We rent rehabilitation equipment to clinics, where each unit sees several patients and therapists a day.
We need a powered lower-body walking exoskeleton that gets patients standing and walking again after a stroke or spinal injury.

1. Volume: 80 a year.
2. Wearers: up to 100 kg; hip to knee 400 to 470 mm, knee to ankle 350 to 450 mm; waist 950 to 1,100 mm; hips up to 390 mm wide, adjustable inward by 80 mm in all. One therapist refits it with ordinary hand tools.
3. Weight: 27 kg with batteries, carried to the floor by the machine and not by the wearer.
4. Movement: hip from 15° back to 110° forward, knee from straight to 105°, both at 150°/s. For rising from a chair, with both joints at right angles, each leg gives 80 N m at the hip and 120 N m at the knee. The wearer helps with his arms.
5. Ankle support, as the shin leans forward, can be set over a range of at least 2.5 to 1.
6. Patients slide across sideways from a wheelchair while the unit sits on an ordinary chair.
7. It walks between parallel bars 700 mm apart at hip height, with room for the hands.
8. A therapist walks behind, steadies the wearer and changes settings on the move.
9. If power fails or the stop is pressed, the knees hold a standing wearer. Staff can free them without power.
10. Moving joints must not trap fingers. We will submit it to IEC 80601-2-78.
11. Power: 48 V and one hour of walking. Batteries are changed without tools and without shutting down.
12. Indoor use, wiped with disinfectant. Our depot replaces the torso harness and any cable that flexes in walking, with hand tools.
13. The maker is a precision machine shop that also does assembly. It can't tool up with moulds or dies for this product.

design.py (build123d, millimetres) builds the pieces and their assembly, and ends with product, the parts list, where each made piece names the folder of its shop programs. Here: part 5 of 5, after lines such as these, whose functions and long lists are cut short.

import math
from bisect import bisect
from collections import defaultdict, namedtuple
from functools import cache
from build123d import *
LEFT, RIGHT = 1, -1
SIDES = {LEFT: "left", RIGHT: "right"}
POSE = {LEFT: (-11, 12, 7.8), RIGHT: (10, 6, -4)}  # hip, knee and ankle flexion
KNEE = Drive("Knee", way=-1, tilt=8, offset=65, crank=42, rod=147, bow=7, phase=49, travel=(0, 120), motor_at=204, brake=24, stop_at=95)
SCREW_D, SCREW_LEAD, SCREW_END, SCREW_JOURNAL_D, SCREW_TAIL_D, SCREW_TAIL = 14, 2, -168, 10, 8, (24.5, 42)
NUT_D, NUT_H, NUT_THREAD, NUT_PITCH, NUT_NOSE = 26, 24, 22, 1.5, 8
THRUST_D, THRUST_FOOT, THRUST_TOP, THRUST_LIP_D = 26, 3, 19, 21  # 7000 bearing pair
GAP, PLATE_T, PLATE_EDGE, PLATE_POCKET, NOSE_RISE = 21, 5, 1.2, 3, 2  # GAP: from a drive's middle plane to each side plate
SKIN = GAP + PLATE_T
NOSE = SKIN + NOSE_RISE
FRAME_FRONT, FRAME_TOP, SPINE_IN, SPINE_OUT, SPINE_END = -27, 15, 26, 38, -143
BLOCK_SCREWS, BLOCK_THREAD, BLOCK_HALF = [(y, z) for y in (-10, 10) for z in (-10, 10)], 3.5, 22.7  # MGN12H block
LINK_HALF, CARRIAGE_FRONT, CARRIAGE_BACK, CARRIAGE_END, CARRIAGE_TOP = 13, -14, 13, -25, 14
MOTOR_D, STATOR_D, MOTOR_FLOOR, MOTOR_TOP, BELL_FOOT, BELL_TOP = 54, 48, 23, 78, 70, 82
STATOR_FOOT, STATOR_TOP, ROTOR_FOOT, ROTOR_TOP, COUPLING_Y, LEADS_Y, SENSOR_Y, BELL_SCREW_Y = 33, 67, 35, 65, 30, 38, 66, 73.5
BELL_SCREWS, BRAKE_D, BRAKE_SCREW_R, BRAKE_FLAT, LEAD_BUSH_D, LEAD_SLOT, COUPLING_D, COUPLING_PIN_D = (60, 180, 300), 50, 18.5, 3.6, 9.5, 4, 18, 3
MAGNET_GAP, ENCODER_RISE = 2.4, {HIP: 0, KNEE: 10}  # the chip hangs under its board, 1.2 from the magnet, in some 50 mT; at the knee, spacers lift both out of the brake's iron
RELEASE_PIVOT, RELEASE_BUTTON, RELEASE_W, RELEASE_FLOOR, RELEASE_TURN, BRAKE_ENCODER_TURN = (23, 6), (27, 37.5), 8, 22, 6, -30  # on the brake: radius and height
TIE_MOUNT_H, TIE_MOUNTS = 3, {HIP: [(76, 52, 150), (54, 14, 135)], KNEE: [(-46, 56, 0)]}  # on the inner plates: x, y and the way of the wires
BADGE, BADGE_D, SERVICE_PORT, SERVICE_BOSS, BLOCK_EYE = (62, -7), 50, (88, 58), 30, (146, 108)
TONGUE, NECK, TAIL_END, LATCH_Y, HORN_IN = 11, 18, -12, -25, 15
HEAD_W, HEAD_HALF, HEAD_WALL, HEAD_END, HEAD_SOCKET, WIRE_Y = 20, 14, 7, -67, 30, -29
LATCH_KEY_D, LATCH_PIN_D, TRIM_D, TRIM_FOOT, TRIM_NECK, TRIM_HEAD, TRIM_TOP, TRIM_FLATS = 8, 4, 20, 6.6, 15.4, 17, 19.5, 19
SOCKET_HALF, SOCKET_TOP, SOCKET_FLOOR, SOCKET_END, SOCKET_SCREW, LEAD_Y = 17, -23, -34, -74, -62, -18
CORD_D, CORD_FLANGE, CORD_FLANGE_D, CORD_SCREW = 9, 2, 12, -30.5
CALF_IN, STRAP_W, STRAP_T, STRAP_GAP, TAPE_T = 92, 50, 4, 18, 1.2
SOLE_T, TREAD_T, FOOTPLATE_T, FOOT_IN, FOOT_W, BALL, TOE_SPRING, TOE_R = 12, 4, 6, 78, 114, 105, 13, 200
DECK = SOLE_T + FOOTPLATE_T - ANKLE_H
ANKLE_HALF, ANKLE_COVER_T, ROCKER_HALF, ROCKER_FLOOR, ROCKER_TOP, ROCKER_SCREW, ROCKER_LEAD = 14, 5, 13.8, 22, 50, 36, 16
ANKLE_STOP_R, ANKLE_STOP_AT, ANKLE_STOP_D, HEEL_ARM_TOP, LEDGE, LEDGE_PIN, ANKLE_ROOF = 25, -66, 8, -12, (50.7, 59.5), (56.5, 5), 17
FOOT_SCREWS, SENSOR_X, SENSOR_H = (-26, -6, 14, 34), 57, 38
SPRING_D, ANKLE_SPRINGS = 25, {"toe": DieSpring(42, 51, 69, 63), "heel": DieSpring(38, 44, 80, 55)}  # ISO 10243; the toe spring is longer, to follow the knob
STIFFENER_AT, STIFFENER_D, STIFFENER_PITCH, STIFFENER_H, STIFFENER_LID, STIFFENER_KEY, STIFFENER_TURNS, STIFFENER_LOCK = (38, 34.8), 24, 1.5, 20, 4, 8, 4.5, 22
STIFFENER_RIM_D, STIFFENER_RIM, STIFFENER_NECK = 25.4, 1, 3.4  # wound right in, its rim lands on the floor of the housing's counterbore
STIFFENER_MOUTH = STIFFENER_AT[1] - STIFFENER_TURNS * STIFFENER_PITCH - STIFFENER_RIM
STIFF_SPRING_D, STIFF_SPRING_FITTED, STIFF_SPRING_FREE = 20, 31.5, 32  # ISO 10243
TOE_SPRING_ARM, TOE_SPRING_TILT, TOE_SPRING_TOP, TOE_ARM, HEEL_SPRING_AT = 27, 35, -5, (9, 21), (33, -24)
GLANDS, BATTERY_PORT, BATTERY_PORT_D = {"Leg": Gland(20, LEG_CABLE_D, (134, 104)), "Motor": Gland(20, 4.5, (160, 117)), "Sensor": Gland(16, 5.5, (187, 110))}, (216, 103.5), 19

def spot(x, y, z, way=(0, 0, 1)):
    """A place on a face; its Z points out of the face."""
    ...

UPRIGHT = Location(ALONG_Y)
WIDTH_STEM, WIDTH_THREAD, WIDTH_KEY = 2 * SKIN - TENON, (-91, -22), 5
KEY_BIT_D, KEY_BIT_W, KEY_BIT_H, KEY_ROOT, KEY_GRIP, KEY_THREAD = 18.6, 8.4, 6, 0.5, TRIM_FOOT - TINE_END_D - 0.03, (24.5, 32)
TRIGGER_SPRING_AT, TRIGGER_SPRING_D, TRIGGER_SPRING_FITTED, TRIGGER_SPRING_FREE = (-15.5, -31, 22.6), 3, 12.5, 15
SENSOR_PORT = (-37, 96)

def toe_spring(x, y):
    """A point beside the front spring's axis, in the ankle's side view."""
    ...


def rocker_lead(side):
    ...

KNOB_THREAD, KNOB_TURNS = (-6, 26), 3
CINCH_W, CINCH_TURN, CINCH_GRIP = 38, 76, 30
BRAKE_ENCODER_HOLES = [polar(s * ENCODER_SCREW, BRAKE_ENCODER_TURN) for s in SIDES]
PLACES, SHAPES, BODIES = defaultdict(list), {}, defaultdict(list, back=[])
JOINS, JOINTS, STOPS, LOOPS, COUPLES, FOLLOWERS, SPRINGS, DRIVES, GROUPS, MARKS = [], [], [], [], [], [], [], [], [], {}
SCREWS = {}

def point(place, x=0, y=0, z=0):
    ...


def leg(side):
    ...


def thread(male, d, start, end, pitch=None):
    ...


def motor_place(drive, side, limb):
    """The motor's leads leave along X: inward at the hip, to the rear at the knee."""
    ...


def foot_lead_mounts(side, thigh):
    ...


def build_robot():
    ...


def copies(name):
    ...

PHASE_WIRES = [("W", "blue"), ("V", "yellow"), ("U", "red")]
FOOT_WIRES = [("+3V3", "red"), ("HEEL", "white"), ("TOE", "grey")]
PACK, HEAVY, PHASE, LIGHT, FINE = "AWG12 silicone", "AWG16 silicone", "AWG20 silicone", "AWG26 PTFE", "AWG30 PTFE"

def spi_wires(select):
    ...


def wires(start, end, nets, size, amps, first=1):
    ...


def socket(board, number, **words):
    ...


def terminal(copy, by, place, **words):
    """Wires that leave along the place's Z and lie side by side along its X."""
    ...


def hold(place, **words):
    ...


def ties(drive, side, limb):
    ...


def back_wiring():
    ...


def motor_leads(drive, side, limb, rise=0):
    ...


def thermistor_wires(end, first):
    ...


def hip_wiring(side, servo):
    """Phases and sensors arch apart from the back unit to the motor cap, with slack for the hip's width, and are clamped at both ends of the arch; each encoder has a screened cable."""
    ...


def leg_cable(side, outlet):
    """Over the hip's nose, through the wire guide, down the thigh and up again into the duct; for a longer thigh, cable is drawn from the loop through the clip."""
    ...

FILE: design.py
def knee_wiring(side):
    name, at = SIDES[side], leg(side)
    tag, motor = f"{name} knee", motor_place(KNEE, side, at.thigh)
    servo = MARKS[tag, "servo"]
    ends = {"phases": socket(servo, 2), "feedback": socket(servo, 4), "release": socket(servo, 7), "encoder": socket(MARKS[tag, "motor encoder"], 1),
            "motor": terminal(MARKS[tag, "stator"], "lead", motor_leads(KNEE, side, at.thigh), pitch=1.3),
            "brake": terminal(MARKS[tag, "brake"], "solder", motor * Rot(0, 0, 12) * spot(BRAKE_D / 2, 0, BELL_TOP + 16, (1, 0, 0)), pitch=2)}
    cores = wires("phases", "motor", PHASE_WIRES, PHASE, 5.5) + wires("feedback", "encoder", spi_wires("CSM>CS"), FINE, 0.02) + thermistor_wires("motor", 4)
    holds = {"upper": hold(motor * spot(31, 0, BELL_TOP - 6, (0, 0, -1))), "lower": hold(motor * spot(TIE_MOUNT_H + 2.7 - FRAME_FRONT, 0, FRAME_TOP / 2, (0, 0, -1)), tie=MARKS[tag, "frame tie"])}
    runs = [["encoder", 65, point(motor, 28, 8, BELL_TOP + 26), "upper"], ["brake", 28, "upper"], {"via": ["upper", 70, point(motor, 31, 6, LEADS_Y), "lower"], "cover": "sleeve"}, ["motor", 36, "lower"],
            ["lower", 55, point(at.thigh, -54, 181, side * 10), "phases"], ["lower", 70, point(at.thigh, -48, 176, 0), "release"], ["lower", 95, point(at.thigh, -46, 150, side * 2), "feedback"]]
    yield {"name": f"{tag.capitalize()} loom", "after": servo, "ends": ends, "holds": holds, "runs": runs, "wires": cores + wires("release", "brake", [("COIL", "red"), ("BRAKE", "blue")], LIGHT, 0.15)}

    ends = {"angle": socket(servo, 5), "joint": socket(MARKS[tag, "joint encoder"], 1)}
    holds = {"plate": ties(KNEE, side, at.thigh)[0], "port": hold(at.thigh * spot(*SENSOR_PORT, -side * 12, (0, 0, side)))}
    runs = [{"via": ["joint", 70, "plate", 60, point(at.thigh, *SENSOR_PORT, -side * SKIN), "port"], "cover": "sleeve"}, ["port", 32, "angle"]]
    yield {"name": f"{tag.capitalize()} encoder lead", "after": servo, "ends": ends, "holds": holds, "runs": runs, "wires": wires("angle", "joint", spi_wires("CSJ>CS"), FINE, 0.02)}

    # The foot's lead crosses the knee between the plates, inside the shroud, and winds on to the pivot shaft as the knee bends; it wears, so both its ends are plugged
    ends = {"foot": socket(servo, 6, after=servo), "cord": terminal(MARKS[name, "cord head"], "JST SH 3", at.shank * spot(0, LEAD_Y, -side * CORD_D / 2, (0, 0, -side)))}
    holds = {word: hold(place * Pos(0, 0, TIE_MOUNT_H + 1.2) * UPRIGHT, tie=mount, after=servo) for word, mount, place in zip(("lower", "upper"), MARKS[tag, "lead ties"], foot_lead_mounts(side, at.thigh))}
    bight = [point(at.shank, x, y, -side * 15.5) for x, y in ((-8, -19), (-22, -8), (-20, 8), (-10, 24))]
    yield {"name": f"{tag.capitalize()} crossing lead", "after": MARKS[name, "cord head"], "ends": ends, "holds": holds, "runs": [{"via": ["cord", 92, *bight, "lower", 50, "upper", 50, "foot"], "cover": "twisted"}],
           "wires": wires("foot", "cord", FOOT_WIRES, FINE, 0.01)}

    # In the ankle it is taped into the inner cover's pocket, clear of rocker and springs
    ends = {"sensor": terminal(MARKS[name, "sensor"], "JST GH 3", at.foot * spot(SENSOR_X, DECK - FOOTPLATE_T + SENSOR_H, 0, (0, 1, 0))),
            "cord": terminal(MARKS[name, "cord"], "lead", at.rocker * rocker_lead(side) * spot(CORD_D / 2, ROCKER_LEAD, 0, (1, 0, 0)), pitch=0.9)}
    floor = -side * (ANKLE_HALF + PLATE_POCKET - 1)
    holds = {word: hold(at.foot * spot(x, y, floor, (0, 0, 1)) * Rot(0, 0, turn) * UPRIGHT, by="tape", on=MARKS[name, "inner cover"]) for word, x, y, turn in (("lower", 56, -20, 30), ("upper", 38, 2, 60))}
    yield {"name": f"{name.title()} foot lead", "after": f"@{name} foot", "ends": ends, "holds": holds, "wires": wires("sensor", "cord", FOOT_WIRES, FINE, 0.01),
           "runs": [{"via": ["sensor", 38, "lower", 29, "upper", 46, point(at.rocker, 20, ROCKER_LEAD - 3, -side * 5), "cord"], "cover": "twisted"}]}


def harnesses():
    return [*back_wiring(), *(harness for k, side in enumerate(SIDES) for harness in (*hip_wiring(side, f"Servo board-{k + 1}"), leg_cable(side, 5 + k), *knee_wiring(side)))]


def show():
    def stance(left, right, seconds):
        angles = {f"{SIDES[side]} {name}": now - drawn for side, pose in ((LEFT, left), (RIGHT, right)) for name, now, drawn in zip(("hip", "knee", "ankle"), pose, POSE[side])}
        return {"move": angles, "seconds": seconds}

    swing, stand, strike, push, sit = (32, 62, 0), (0, 4, 4), (22, 5, -6), (-14, 12, 10), (88, 90, 2)
    return [stance(swing, stand, 0.6), stance(strike, push, 0.6), stance(stand, swing, 0.6), stance(push, strike, 0.6), stance(swing, stand, 0.6), stance(stand, stand, 0.5),
            stance(sit, sit, 1.4), stance(POSE[LEFT], POSE[RIGHT], 1.4)]


if __name__ == "__main__":
    order = build_robot()
    assembly = Compound(children=[
        *copies("Back frame"),  # Back frame
        *copies("Harness plate"),  # Harness plate
        *copies("Button screw M6x16"),  # Button screw M6x16
        *copies("Handle"),  # Handle
        *copies("Button screw M6x70"),  # Button screw M6x70
        *copies("Power board"),  # Power board
        *copies("Gap pad"),  # Gap pad
        *copies("Button screw M3x6"),  # Button screw M3x6
        *copies("Main board"),  # Main board
        *copies("Servo board"),  # Servo board
        *copies("Braking resistor"),  # Braking resistor
        *copies("Left battery dock"),  # Left battery dock
        *copies("Tapping screw 2.9x13"),  # Tapping screw 2.9x13
        *copies("Dock contact"),  # Dock contact
        *copies("Right battery dock"),  # Right battery dock
        *copies("Beam dowel"),  # Beam dowel
        *copies("Pelvic beam"),  # Pelvic beam
        *copies("Sunk screw M6x16"),  # Sunk screw M6x16
        *copies("Drive frame"),  # Drive frame
        *copies("Frame dowel"),  # Frame dowel
        *copies("Left hip block"),  # Left hip block
        *copies("Cap screw M5x16"),  # Cap screw M5x16
        *copies("Guide rail"),  # Guide rail
        *copies("Cap screw M3x10"),  # Cap screw M3x10
        *copies("Guide block"),  # Guide block
        *copies("Stop pad"),  # Stop pad
        *copies("Thrust bearing outer ring"),  # Thrust bearing outer ring
        *copies("Thrust bearing inner ring"),  # Thrust bearing inner ring
        *copies("Ball screw"),  # Ball screw
        *copies("Ball nut"),  # Ball nut
        *copies("Carriage"),  # Carriage
        *copies("Cap screw M3x30"),  # Cap screw M3x30
        *copies("Locknut"),  # Locknut
        *copies("Thrust shim"),  # Thrust shim
        *copies("Motor housing"),  # Motor housing
        *copies("Cap screw M4x25"),  # Cap screw M4x25
        *copies("Stator"),  # Stator
        *copies("Lead bush"),  # Lead bush
        *copies("Hip rotor shaft"),  # Hip rotor shaft
        *copies("Rotor"),  # Rotor
        *copies("Encoder magnet"),  # Encoder magnet
        *copies("Coupling pin"),  # Coupling pin
        *copies("Set screw M4x5"),  # Set screw M4x5
        *copies("End bell"),  # End bell
        *copies("Tail spring"),  # Tail spring
        *copies("Lead clamp"),  # Lead clamp
        *copies("Lead clamp jaw"),  # Lead clamp jaw
        *copies("Tail bearing outer ring"),  # Tail bearing outer ring
        *copies("Tail bearing inner ring"),  # Tail bearing inner ring
        *copies("Sunk screw M3x8"),  # Sunk screw M3x8
        *copies("Encoder board"),  # Encoder board
        *copies("Left hip link"),  # Left hip link
        *copies("Pivot shaft"),  # Pivot shaft
        *copies("Crank pin"),  # Crank pin
        *copies("Latch tine"),  # Latch tine
        *copies("Tine pin"),  # Tine pin
        *copies("Hip shroud"),  # Hip shroud
        *copies("Hip rod"),  # Hip rod
        *copies("Rod bush"),  # Rod bush
        *copies("Rod keeper"),  # Rod keeper
        *copies("Sunk screw M5x10"),  # Sunk screw M5x10
        *copies("Left hip inner plate"),  # Left hip inner plate
        *copies("Pivot bearing outer ring"),  # Pivot bearing outer ring
        *copies("Pivot bearing inner ring"),  # Pivot bearing inner ring
        *copies("Stop pin"),  # Stop pin
        *copies("Sunk screw M3x10"),  # Sunk screw M3x10
        *copies("Sunk screw M4x12"),  # Sunk screw M4x12
        *copies("Tie mount"),  # Tie mount
        *copies("Hip guard"),  # Hip guard
        *copies("Chin guard"),  # Chin guard
        *copies("Left hip outer plate"),  # Left hip outer plate
        *copies("Tapping screw 2.2x9.5"),  # Tapping screw 2.2x9.5
        *copies("Hip pivot cap"),  # Hip pivot cap
        *copies("Sunk screw M5x12"),  # Sunk screw M5x12
        *copies("Encoder cover"),  # Encoder cover
        *copies("Sunk screw M3x12"),  # Sunk screw M3x12
        *copies("Left hip motor cap"),  # Left hip motor cap
        *copies("Badge"),  # Badge
        *copies("Service plug"),  # Service plug
        *copies("Width slide"),  # Width slide
        *copies("Width nut"),  # Width nut
        *copies("Width screw"),  # Width screw
        *copies("Cap screw M4x40"),  # Cap screw M4x40
        *copies("Right hip block"),  # Right hip block
        *copies("Right hip link"),  # Right hip link
        *copies("Right hip inner plate"),  # Right hip inner plate
        *copies("Right hip outer plate"),  # Right hip outer plate
        *copies("Right hip motor cap"),  # Right hip motor cap
        *copies("Beam cover"),  # Beam cover
        *copies("Button screw M4x12"),  # Button screw M4x12
        *copies("Slide head"),  # Slide head
        *copies("Thigh rod"),  # Thigh rod
        *copies("Rod pin"),  # Rod pin
        *copies("Cable guide"),  # Cable guide
        *copies("Length gauge"),  # Length gauge
        *copies("Gauge sleeve"),  # Gauge sleeve
        *copies("Latch stop"),  # Latch stop
        *copies("Left latch lever"),  # Left latch lever
        *copies("Trigger spring"),  # Trigger spring
        *copies("Latch trigger"),  # Latch trigger
        *copies("Trigger post"),  # Trigger post
        *copies("Wave washer"),  # Wave washer
        *copies("Trim bush"),  # Trim bush
        *copies("Latch key"),  # Latch key
        *copies("Lever pin"),  # Lever pin
        *copies("Latch nut"),  # Latch nut
        *copies("Soft set screw M4x10"),  # Soft set screw M4x10
        *copies("Knuckle pin"),  # Knuckle pin
        *copies("Knee buffer"),  # Knee buffer
        *copies("Buffer washer"),  # Buffer washer
        *copies("Button screw M5x8"),  # Button screw M5x8
        *copies("Knee rotor shaft"),  # Knee rotor shaft
        *copies("Brake"),  # Brake
        *copies("Brake disc"),  # Brake disc
        *copies("Brake lever"),  # Brake lever
        *copies("Release button"),  # Release button
        *copies("Encoder spacer"),  # Encoder spacer
        *copies("Button screw M3x16"),  # Button screw M3x16
        *copies("Cap screw M3x25"),  # Cap screw M3x25
        *copies("Knee link"),  # Knee link
        *copies("Knee shroud"),  # Knee shroud
        *copies("Knee rod"),  # Knee rod
        *copies("Shank cord"),  # Shank cord
        *copies("Cord head"),  # Cord head
        *copies("Soft set screw M4x12"),  # Soft set screw M4x12
        *copies("Shank tube"),  # Shank tube
        *copies("Dog screw M6x10"),  # Dog screw M6x10
        *copies("Left knee inner plate"),  # Left knee inner plate
        *copies("Thigh body"),  # Thigh body
        *copies("Knee guard"),  # Knee guard
        *copies("Left knee outer plate"),  # Left knee outer plate
        *copies("Knee pivot cap"),  # Knee pivot cap
        *copies("Knee pad"),  # Knee pad
        *copies("Left knee motor cap"),  # Left knee motor cap
        *copies("Bumper"),  # Bumper
        *copies("Button screw M3x8"),  # Button screw M3x8
        *copies("Body plug"),  # Body plug
        *copies("Cable clip"),  # Cable clip
        *copies("Guide tube"),  # Guide tube
        *copies("Cap screw M6x25"),  # Cap screw M6x25
        *copies("Ear nut"),  # Ear nut
        *copies("Collar"),  # Collar
        *copies("Shin clamp"),  # Shin clamp
        *copies("Dog screw M6x12"),  # Dog screw M6x12
        *copies("Left cable duct"),  # Left cable duct
        *copies("Left footplate"),  # Left footplate
        *copies("Ankle housing"),  # Ankle housing
        *copies("Left foot sensor"),  # Left foot sensor
        *copies("Left midsole"),  # Left midsole
        *copies("Left sole"),  # Left sole
        *copies("Right ankle cover"),  # Right ankle cover
        *copies("Ankle pin"),  # Ankle pin
        *copies("Left rocker"),  # Left rocker
        *copies("Ankle bush"),  # Ankle bush
        *copies("Shank strut"),  # Shank strut
        *copies("Left heel spring"),  # Left heel spring
        *copies("Left toe spring"),  # Left toe spring
        *copies("Spring seat"),  # Spring seat
        *copies("Ankle stop pin"),  # Ankle stop pin
        *copies("Ankle knob"),  # Ankle knob
        *copies("Soft set screw M4x6"),  # Soft set screw M4x6
        *copies("Stiffness screw"),  # Stiffness screw
        *copies("Stiffness plunger"),  # Stiffness plunger
        *copies("Stiffness spring"),  # Stiffness spring
        *copies("Cap screw M4x6"),  # Cap screw M4x6
        *copies("Rocker anvil"),  # Rocker anvil
        *copies("Ledge pin"),  # Ledge pin
        *copies("Binding"),  # Binding
        *copies("Instep strap"),  # Instep strap
        *copies("Ratchet buckle"),  # Ratchet buckle
        *copies("Flange screw M4x8"),  # Flange screw M4x8
        *copies("Heel stop"),  # Heel stop
        *copies("Cap screw M4x12"),  # Cap screw M4x12
        *copies("Left ankle cover"),  # Left ankle cover
        *copies("Left cuff bracket"),  # Left cuff bracket
        *copies("Thigh strap"),  # Thigh strap
        *copies("Thigh loop tape"),  # Thigh loop tape
        *copies("Thigh hook tape"),  # Thigh hook tape
        *copies("Cuff spacer"),  # Cuff spacer
        *copies("Thigh cuff"),  # Thigh cuff
        *copies("Cuff rivet"),  # Cuff rivet
        *copies("Thigh pad"),  # Thigh pad
        *copies("Button screw M5x10"),  # Button screw M5x10
        *copies("Shin shell"),  # Shin shell
        *copies("Shin bracket"),  # Shin bracket
        *copies("Bracket rivet"),  # Bracket rivet
        *copies("Shin strap"),  # Shin strap
        *copies("Shin loop tape"),  # Shin loop tape
        *copies("Shin hook tape"),  # Shin hook tape
        *copies("Shin rivet"),  # Shin rivet
        *copies("Shin pad"),  # Shin pad
        *copies("Button screw M6x35"),  # Button screw M6x35
        *copies("Right latch lever"),  # Right latch lever
        *copies("Right knee inner plate"),  # Right knee inner plate
        *copies("Right knee outer plate"),  # Right knee outer plate
        *copies("Right knee motor cap"),  # Right knee motor cap
        *copies("Right cable duct"),  # Right cable duct
        *copies("Right footplate"),  # Right footplate
        *copies("Right foot sensor"),  # Right foot sensor
        *copies("Right midsole"),  # Right midsole
        *copies("Right sole"),  # Right sole
        *copies("Right rocker"),  # Right rocker
        *copies("Right heel spring"),  # Right heel spring
        *copies("Right toe spring"),  # Right toe spring
        *copies("Right cuff bracket"),  # Right cuff bracket
        *copies("Leg gland"),  # Leg gland
        *copies("Motor gland"),  # Motor gland
        *copies("Sensor gland"),  # Sensor gland
        *copies("Gland nut M20"),  # Gland nut M20
        *copies("Gland nut M16"),  # Gland nut M16
        *copies("Back lid"),  # Back lid
        *copies("Stop button"),  # Stop button
        *copies("Panel nut M16"),  # Panel nut M16
        *copies("Power switch"),  # Power switch
        *copies("Cord socket"),  # Cord socket
        *copies("Panel nut M12"),  # Panel nut M12
        *copies("Button screw M3x10"),  # Button screw M3x10
        *copies("Cradle"),  # Cradle
        *copies("Button screw M4x6"),  # Button screw M4x6
        *copies("Controller front"),  # Controller front
        *copies("Touchscreen"),  # Touchscreen
        *copies("Controller back"),  # Controller back
        *copies("Cradle magnet"),  # Cradle magnet
        *copies("Coiled cord"),  # Coiled cord
        *copies("Battery case"),  # Battery case
        *copies("Battery foot"),  # Battery foot
        *copies("Vent membrane"),  # Vent membrane
        *copies("Battery grip"),  # Battery grip
        *copies("Cell pack"),  # Cell pack
        *copies("Battery lid"),  # Battery lid
        *copies("Thumb screw M4x10"),  # Thumb screw M4x10
        *copies("Back pad"),  # Back pad
        *copies("Torso wrap"),  # Torso wrap
        *copies("Wrap hook tape"),  # Wrap hook tape
        *copies("Lumbar pad"),  # Lumbar pad
        *copies("Wrap hem"),  # Wrap hem
        *copies("Cinch strap"),  # Cinch strap
        *copies("Cinch hook tape"),  # Cinch hook tape
        *copies("D-ring"),  # D-ring
        *copies("Eyelet"),  # Eyelet
        *copies("Flange screw M4x10"),  # Flange screw M4x10
        *copies("Left shoulder strap"),  # Left shoulder strap
        *copies("Ladder buckle"),  # Ladder buckle
        *copies("Shoulder webbing"),  # Shoulder webbing
        *copies("Chest strap"),  # Chest strap
        *copies("Right shoulder strap"),  # Right shoulder strap
        *copies("Chest buckle"),  # Chest buckle
    ])

    def made(material, finish, *names, **words):
        return {name: {"folder": name.lower().replace(" ", "_"), "material": material, "finish": finish, **words} for name in names}

    def bought(what, finish, grams=None, material="steel", **words):
        return {"bought": what, "finish": finish, **({"material": material, "grams": grams} if grams else {}), **words}

    BLACK, GREY, NYLON, CLOTH = "#26282b anodised aluminium", "#45474c anodised aluminium", "#232427 plastic", "#17181b fabric"
    MOTOR, BRAKE = "frameless brushless motor 48 x 34, 48 V 230 W, 0.55 N m, with thermistor", "spring-applied brake 50 x 24, 48 V 7 W, 1.5 N m, with hand release and solder tags"
    BALL_SCREW, GUIDE = "ball screw 14 x 2 with nut and machined ends, 4.5 kN dynamic, 10 kN static", "linear guide MGN12H, 5.9 kN static, rail 135"
    THRUST, PIVOT = "angular-contact bearing pair 7000 A DB, 10 x 26 x 16", "full-complement ball bearing 6904, 20 x 37 x 9, sealed, 6 kN static"
    CORD, RATCHET, ADJUSTER = "coiled cord 3 x 0.05 mm2 with a socket in its moulded head, a boot and leads", "ratchet buckle with toothed strap 24 mm", "webbing strap 25 mm with ladder-lock buckle"
    product = {
        "name": "Gait-training exoskeleton",
        "yearly": 80,
        "pieces": {
            **made("aluminium 7075-T6", BLACK, "Drive frame", "Left hip link", "Right hip link", "Knee link", "Shin bracket", "Shin clamp", "Thigh body", "Guide tube", "Shank tube",
                   "Beam cover", "Width slide", "Left cuff bracket", "Right cuff bracket", "Thigh cuff",
                   *(f"{side} knee {flank} plate" for side in ("Left", "Right") for flank in ("inner", "outer")), "Left hip inner plate", "Right hip inner plate", "Left footplate", "Right footplate"),
            **made("aluminium 7075-T6", GREY, "Left hip block", "Right hip block", "Collar", "Left ankle cover", "Right ankle cover"),
            **{f"{name.title()} hip outer plate": {"folder": f"{name}_hip_outer_plate", "material": "aluminium 7075-T6", "finish": "#6e6f75 anodised aluminium",
                                                   "threads": [thread(False, 16, (*SERVICE_PORT, side * NOSE), (*SERVICE_PORT, side * GAP), 1)]} for side, name in SIDES.items()},
            **made("aluminium 7075-T6", "aluminium", "Carriage", "Pivot shaft", "Rod keeper"),
            **made("aluminium 6061-T6", BLACK, "Back frame", "Pelvic beam", "Harness plate", "Handle", "Left latch lever", "Right latch lever", "Motor housing", "End bell"),
            **made("aluminium 6061-T6", GREY, "Hip pivot cap", "Knee pivot cap"),
            **made("aluminium 6061-T6", GREY, "Service plug", threads=[thread(True, 16, (0, 0, -1.6), (0, 0, -PLATE_T), 1)]),
            **made("aluminium 5052-H32", BLACK, "Shin shell"),
            **made("aluminium 6063-T6", BLACK, "Battery case"),
            **made("ABS V0", NYLON, "Battery foot", "Battery lid"),
            **made("alloy steel 42CrMo4", "blackened steel", "Hip rod", "Knee rod", "Crank pin", "Stop pin", "Latch tine", "Thigh rod", "Shank strut", "Stiffness plunger"),
            **made("alloy steel 42CrMo4", "blackened steel", "Latch key", threads=[thread(True, LATCH_KEY_D, *((0, 0, z) for z in KEY_THREAD))]),
            **made("stainless steel 303", "stainless steel", "Hip rotor shaft", "Knee rotor shaft", "Spring seat", "Trigger post"),
            **made("alloy steel 42CrMo4", "blackened steel", "Trim bush", threads=[thread(True, TRIM_D, (0, 0, TRIM_NECK), (0, 0, TRIM_FOOT), 1)]),
            **made("aluminium 7075-T6", BLACK, "Slide head", threads=[thread(False, TRIM_D, (0, LATCH_Y, HEAD_HALF), (0, LATCH_Y, HEAD_WALL), 1)]),
            **made("stainless steel 303", "stainless steel", "Width screw", threads=[thread(True, 8, (0, 0, WIDTH_THREAD[1]), (0, 0, WIDTH_THREAD[0]))]),
            **made("alloy steel 42CrMo4", "blackened steel", "Stiffness screw", threads=[thread(True, STIFFENER_D, (0, 0, -STIFFENER_NECK), (0, 0, -STIFFENER_H), STIFFENER_PITCH)]),
            **made("aluminium 7075-T6", BLACK, "Ankle housing", threads=[thread(False, STIFFENER_D, (STIFFENER_AT[0], STIFFENER_MOUTH, 0), (STIFFENER_AT[0], ANKLE_ROOF, 0), STIFFENER_PITCH)]),
            **made("aluminium 7075-T6", "aluminium", "Ankle knob", threads=[thread(True, 8, (0, 0, KNOB_THREAD[1]), (0, 0, KNOB_THREAD[0]))]),
            **made("aluminium 7075-T6", BLACK, "Left rocker", "Right rocker", threads=[thread(False, 8, *((*toe_spring(0, y), 0) for y in TOE_ARM[::-1]))]),
            **made("stainless steel 304", "stainless steel", "Latch trigger", "Cable guide", "Length gauge"),
            **made("brass C360", "brass", "Width nut", threads=[thread(False, 8, (-10, 0, 0), (10, 0, 0))]),
            **made("structural steel S355", "black paint", "Cradle"),
            **made("PA12", NYLON, *(f"{side} {part}" for side in ("Left", "Right") for part in ("hip motor cap", "knee motor cap", "cable duct", "battery dock")), "Hip guard", "Chin guard", "Hip shroud", "Knee guard", "Knee shroud",
                   "Encoder cover", "Lead clamp", "Lead clamp jaw", "Bumper", "Cable clip", "Heel stop", "Back lid", "Controller front", "Controller back"),
            **made("acrylic", "#1e9be0 plastic", "Badge"),
            **made("rubber", "black rubber", "Left sole", "Right sole", "Battery grip"),
            **made("foam", "black rubber", "Left midsole", "Right midsole", "Knee pad"),
            **made("leather", "#1c2024 leather", "Thigh strap", "Shin strap", "Binding"),
            **made("fabric", CLOTH, "Torso wrap", "Wrap hem", "Cinch strap", "Left shoulder strap", "Right shoulder strap", "Chest strap", "Thigh pad", "Shin pad", "Back pad", "Lumbar pad"),
            **made("FR4", "green", "Power board", "Main board", "Servo board", "Encoder board"),
            "Stator": bought(MOTOR, "copper", 240),
            "Rotor": bought(MOTOR, "steel", 90),
            "Brake": bought(BRAKE, "steel", 215, threads=[thread(False, 3, (*p, KNEE.brake), (*p, KNEE.brake - 7)) for p in BRAKE_ENCODER_HOLES]),
            "Brake disc": bought(BRAKE, "steel", 20),
            "Brake lever": bought(BRAKE, "steel", 9, threads=[thread(False, 3, (0, *RELEASE_BUTTON), (0, RELEASE_BUTTON[0] - 3.1, RELEASE_BUTTON[1]))]),
            "Release button": bought("flat knurled screw DIN 653 M3 x 4", "stainless steel", 2.4, threads=[thread(True, 3, (0, 0, 0), (0, 0, -4))]),
            "Encoder magnet": bought("encoder magnet 6 x 2.5, NdFeB N35H, diametrally magnetised", "chrome", 0.5),
            "Encoder spacer": bought(f"spacer 3.2 x 6 x {ENCODER_RISE[KNEE]}", "aluminium", 0.55, "aluminium 6061-T6"),
            "Thrust shim": bought("laminated shim washer 21 x 25.8 x 1, peeled in layers of 0.025", "stainless steel", 0.7),
            "Tail spring": bought("bearing preload wave spring washer 12.4 x 15.8, 2.2 free, 20 N at 1.2", "stainless steel", 0.2, "spring steel"),
            "Ball screw": bought(BALL_SCREW, "steel", 205, threads=[thread(True, SCREW_JOURNAL_D, (0, 0, THRUST_TOP), (0, 0, SCREW_TAIL[0]), 1), thread(False, 5, (0, 0, SCREW_END), (0, 0, SCREW_END + 8))]),
            "Ball nut": bought(BALL_SCREW, "steel", 75, threads=[thread(True, NUT_THREAD, (0, 0, 0), (0, 0, NUT_NOSE), NUT_PITCH)]),
            "Guide rail": bought(GUIDE, "steel", 88),
            "Guide block": bought(GUIDE, "steel", 54, threads=[thread(False, 3, (CARRIAGE_BACK, y, z), (CARRIAGE_BACK + BLOCK_THREAD, y, z)) for y, z in BLOCK_SCREWS]),
            "Thrust bearing outer ring": bought(THRUST, "steel", 26),
            "Thrust bearing inner ring": bought(THRUST, "steel", 12),
            **{f"Tail bearing {ring} ring": {"bought": "BEARING 688"} for ring in ("inner", "outer")},
            "Pivot bearing outer ring": bought(PIVOT, "steel", 27),
            "Pivot bearing inner ring": bought(PIVOT, "steel", 13),
            "Locknut": bought("bearing locknut M10 x 1, self-locking", "steel", 5, threads=[thread(False, SCREW_JOURNAL_D, (0, 0, 0), (0, 0, 5), 1)]),
            "Latch nut": bought("thin all-metal locknut M8, 5 high, hardened", "steel", 4, threads=[thread(False, LATCH_KEY_D, (0, 0, 0), (0, 0, 5))]),
            "Coupling pin": bought("coiled spring pin ISO 8750 3 x 18", "steel", 0.7, "spring steel"),
            "Rod bush": bought("plain bush 10 x 12 x 4, steel-backed PTFE", "bronze", 1, "bronze"),
            "Ankle bush": bought("plain bush 10 x 12 x 25, steel-backed PTFE", "bronze", 6, "bronze"),
            "Knee buffer": bought("urethane buffer ring 14 x 20 x 12.5, 90 Shore A", "#c9952c rubber", 2.4, "rubber"),
            "Rocker anvil": bought("hardened tappet shim 9.5 x 2", "steel", 1.1, "bearing steel 100Cr6"),
            "Trigger spring": bought(f"compression spring 0.4 x {TRIGGER_SPRING_D}, {TRIGGER_SPRING_FREE} free, 1.3 N/mm", "stainless steel", 0.1, "spring steel"),
            "Gauge sleeve": bought("rubber tube 4 x 9", "black rubber", 4, "rubber"),
            "Body plug": bought("rubber blanking plug for a 12 mm hole", "black rubber", 0.9, "rubber"),
            "Stiffness spring": bought(f"die spring ISO 10243, {STIFF_SPRING_D} x {STIFF_SPRING_FREE} free, 224 N/mm", "yellow paint", 38, "spring steel"),
            **{f"{part} {word} tape": bought(f"sew-on {word} tape {width} mm, cut to length", CLOTH, grams, "fabric")
               for part, width, grams, words in (("Thigh", STRAP_W, 3, ("hook", "loop")), ("Shin", STRAP_W, 2, ("hook", "loop")), ("Wrap", 100, 7, ["hook"]), ("Cinch", CINCH_W, 1, ["hook"])) for word in words},
            "Buffer washer": bought("wide washer 5.3 x 20 x 1.2", "steel", 2.7),
            "Stop pad": bought("urethane buffer ring 15 x 26 x 16, 90 Shore A", "#c9952c rubber", 7, "rubber"),
            **{f"{side} {word} spring": bought(f"die spring ISO 10243, {SPRING_D} x {spring.free} free, {spring.rate} N/mm", "blue paint", spring.grams, "spring steel")
               for side in ("Left", "Right") for word, spring in ANKLE_SPRINGS.items()},
            **{f"{side} foot sensor": bought("film with two force-sensing resistors and socket, 3.3 V", "#c98a3a plastic", 6, "PET") for side in ("Left", "Right")},
            "Shank cord": bought(CORD, "black rubber", 18, "rubber"),
            "Cord head": bought(CORD, "black rubber", 0.7, "rubber"),
            "Coiled cord": bought("coiled cord 4 x 0.14 mm2 with two push-pull plugs", "black rubber", 85, "rubber"),
            "Cell pack": bought("lithium-ion pack 13S2P 48 V 5 Ah 30 A, in an insulating wrap, with protection board, thermistor and blade socket", "#3c78b4 plastic", 1260, "cells"),
            "Dock contact": bought("battery blade plug, 2 poles of 30 A and 2 signal pins, polarised, with solder tags, for 48 V packs", "black plastic", 9, "PA6-GF30 V0"),
            "Vent membrane": bought("self-adhesive aluminium burst foil 54 x 18, opens at 0.2 bar", "black paint", 0.3, "aluminium 1050-H14"),
            "Gap pad": bought("soft thermal gap pad 40 x 30 x 6.35, 3 W/mK, insulating", "#8a8f98 rubber", 20, "silicone"),
            "Touchscreen": bought("touchscreen terminal 4.3 inch with three keys and CAN, 5 V 2 W", "#10161f glass", 120, "glass"),
            "Stop button": bought("emergency stop button 16 mm, 60 V 2 A, two opening contacts", "red plastic", 20, "PA6", threads=[thread(True, 16, (0, 0, 0), (0, 0, -12), 1)]),
            "Power switch": bought("latching push switch 16 mm, 60 V 2 A", "stainless steel", 14, threads=[thread(True, 16, (0, 0, 0), (0, 0, -12), 1)]),
            "Cord socket": bought("push-pull panel socket, 4 poles", "stainless steel", 10, threads=[thread(True, 12, (0, 0, 0), (0, 0, -10), 1)]),
            **{f"Panel nut M{d}": bought(f"panel nut M{d} x 1", "steel", threads=[thread(False, d, (0, 0, 0), (0, 0, 3), 1)]) for d in (12, 16)},
            **{f"{word} gland": bought(f"split cable gland M{d} x 1.5 for {cable} mm", "black plastic", 9, "PA6", threads=[thread(True, d, (0, 0, 0), (0, 0, -8), 1.5)]) for word, (d, cable, _) in GLANDS.items()},
            **{f"Gland nut M{d}": bought(f"split gland locknut M{d} x 1.5", "black plastic", 1, "PA6", threads=[thread(False, d, (0, 0, 0), (0, 0, 5), 1.5)]) for d in (16, 20)},
            "Rod pin": bought("heavy coiled spring pin ISO 8748 5 x 28", "steel", 3.4, "spring steel"),
            "Latch stop": bought("hardened dowel pin ISO 8734 4 x 16", "steel", 1.6, "bearing steel 100Cr6"),
            "Cuff spacer": bought("spacer 4.2 x 9 x 4", "aluminium", 0.5, "aluminium 6061-T6"),
            "Eyelet": bought("flanged eyelet 4.3 x 7 x 5", "blackened steel", 2),
            "Braking resistor": bought("aluminium-clad braking resistor 5.6 ohm, 50 W, 1200 J a pulse, with thermal fuse", "#b89a4a anodised aluminium", 35, "aluminium 6061-T6"),
            "Lead bush": bought("split nylon cable bush 8 x 9.4", "black plastic", 0.06, "PA6"),
            "Tie mount": bought("self-adhesive cable tie mount 9.5 x 9.5", "black plastic", 0.25, "PA6"),
            "Ratchet buckle": bought(RATCHET, "#303236 plastic", 9, "PA6"),
            "Instep strap": bought(RATCHET, "black plastic", 6, "PA6"),
            "Ladder buckle": bought(ADJUSTER, "black plastic", 5, "acetal (POM)"),
            "Shoulder webbing": bought(ADJUSTER, CLOTH, 5, "fabric"),
            "Chest buckle": bought("side-release buckle 20 mm", "black plastic", 7, "acetal (POM)"),
            "D-ring": bought("D-ring 38 mm", "#45474c plastic", 4, "acetal (POM)"),
            **{name: {"bought": what} for name, what in {
                "Frame dowel": "ISO2338 6x50", "Beam dowel": "ISO2338 5x16", "Tine pin": "ISO2338 6x40", "Knuckle pin": "ISO2338 10x40", "Ankle pin": "ISO2338 10x35",
                "Ankle stop pin": "ISO2338 8x35", "Ledge pin": "ISO2338 6x35", "Lever pin": "ISO2338 3x16", "Ear nut": "ISO4032 M6", "Wave washer": "DIN137 M8", "Cradle magnet": "MAGNET 12x3",
                "Cuff rivet": "RIVET 4x13", "Bracket rivet": "RIVET 4x8", "Shin rivet": "RIVET 4x6"}.items()},
            **SCREWS,
        },
        "bodies": BODIES,
        "joins": JOINS,  # threads in metal also get removable locking compound, all but those of the settings and thumb screws
        "joints": JOINTS,
        "stops": STOPS,
        "loops": LOOPS,
        "couples": COUPLES,
        "followers": FOLLOWERS,
        "springs": SPRINGS,
        "drives": DRIVES,
        "balances": True,  # it walks, but its wearer and his crutches keep the balance; empty, it sits on a chair
        "carries": [{"on": [MARKS[name, "footplate"] for name in SIDES.values()], "newtons": 1000}],  # a wearer of 100 kg
        # Rails
        #   48 V, 20 A: either of two 13S packs, each through its dock contact, a 25 A blade fuse and an ideal diode on the power board (battery leads);
        #     the main board reads each pack's voltage and thermistor (pack senses, main board link)
        #   48 V drive rail: from that, through a transistor switch and a relay in series; each has its own contact in the stop button, its own enable and its own sense line, by which the main board
        #     tests both at every start, and the power switch drops the relay too; a 10 A fuse for each servo board (hip supplies, leg cables)
        #   5 V, 2 A: the power board's converter, behind the power switch and a 1 A fuse and diode of its own from each pack, for main board and controller, and for the servos' logic while the drive rail is cut (main board link, hip buses, leg cables)
        #   3.3 V, 0.6 A: a regulator on the main board, and one behind a converter on each servo board, which also feeds its encoders and foot sensor
        # Loads
        #   hip motors, 5.5 A and 10.5 A peak, their thermistors and both encoders: the two servo boards in the back unit (hip motor leads, hip sensor looms)
        #   knee motors, 5.5 A and 13 A peak, their thermistors and motor encoders: the servo board in each thigh (knee looms)
        #   knee brakes, 0.15 A: a fuse and a switch on that board, fed from the drive rail, so that a stop locks the knees (knee looms)
        #   knee joint encoders and foot sensors: that board's SPI and analog inputs (encoder leads, crossing leads, shank cords, foot leads)
        #   braking resistor, 10.4 A in pulses: a fuse and the power board's chopper, which burns up to 600 W at 58 V, against 320 W from sitting down; it empties the rail once the relay has dropped (resistor lead)
        #   stop button and power switch: power board (stop lead, switch lead); controller: the main board's second CAN bus (controller lead, coiled cord)
        "harnesses": harnesses(),
        "order": order,
        "show": show(),
        "spec": {"grams": 27000, "volts": 48, "run_hours": 1},
    }
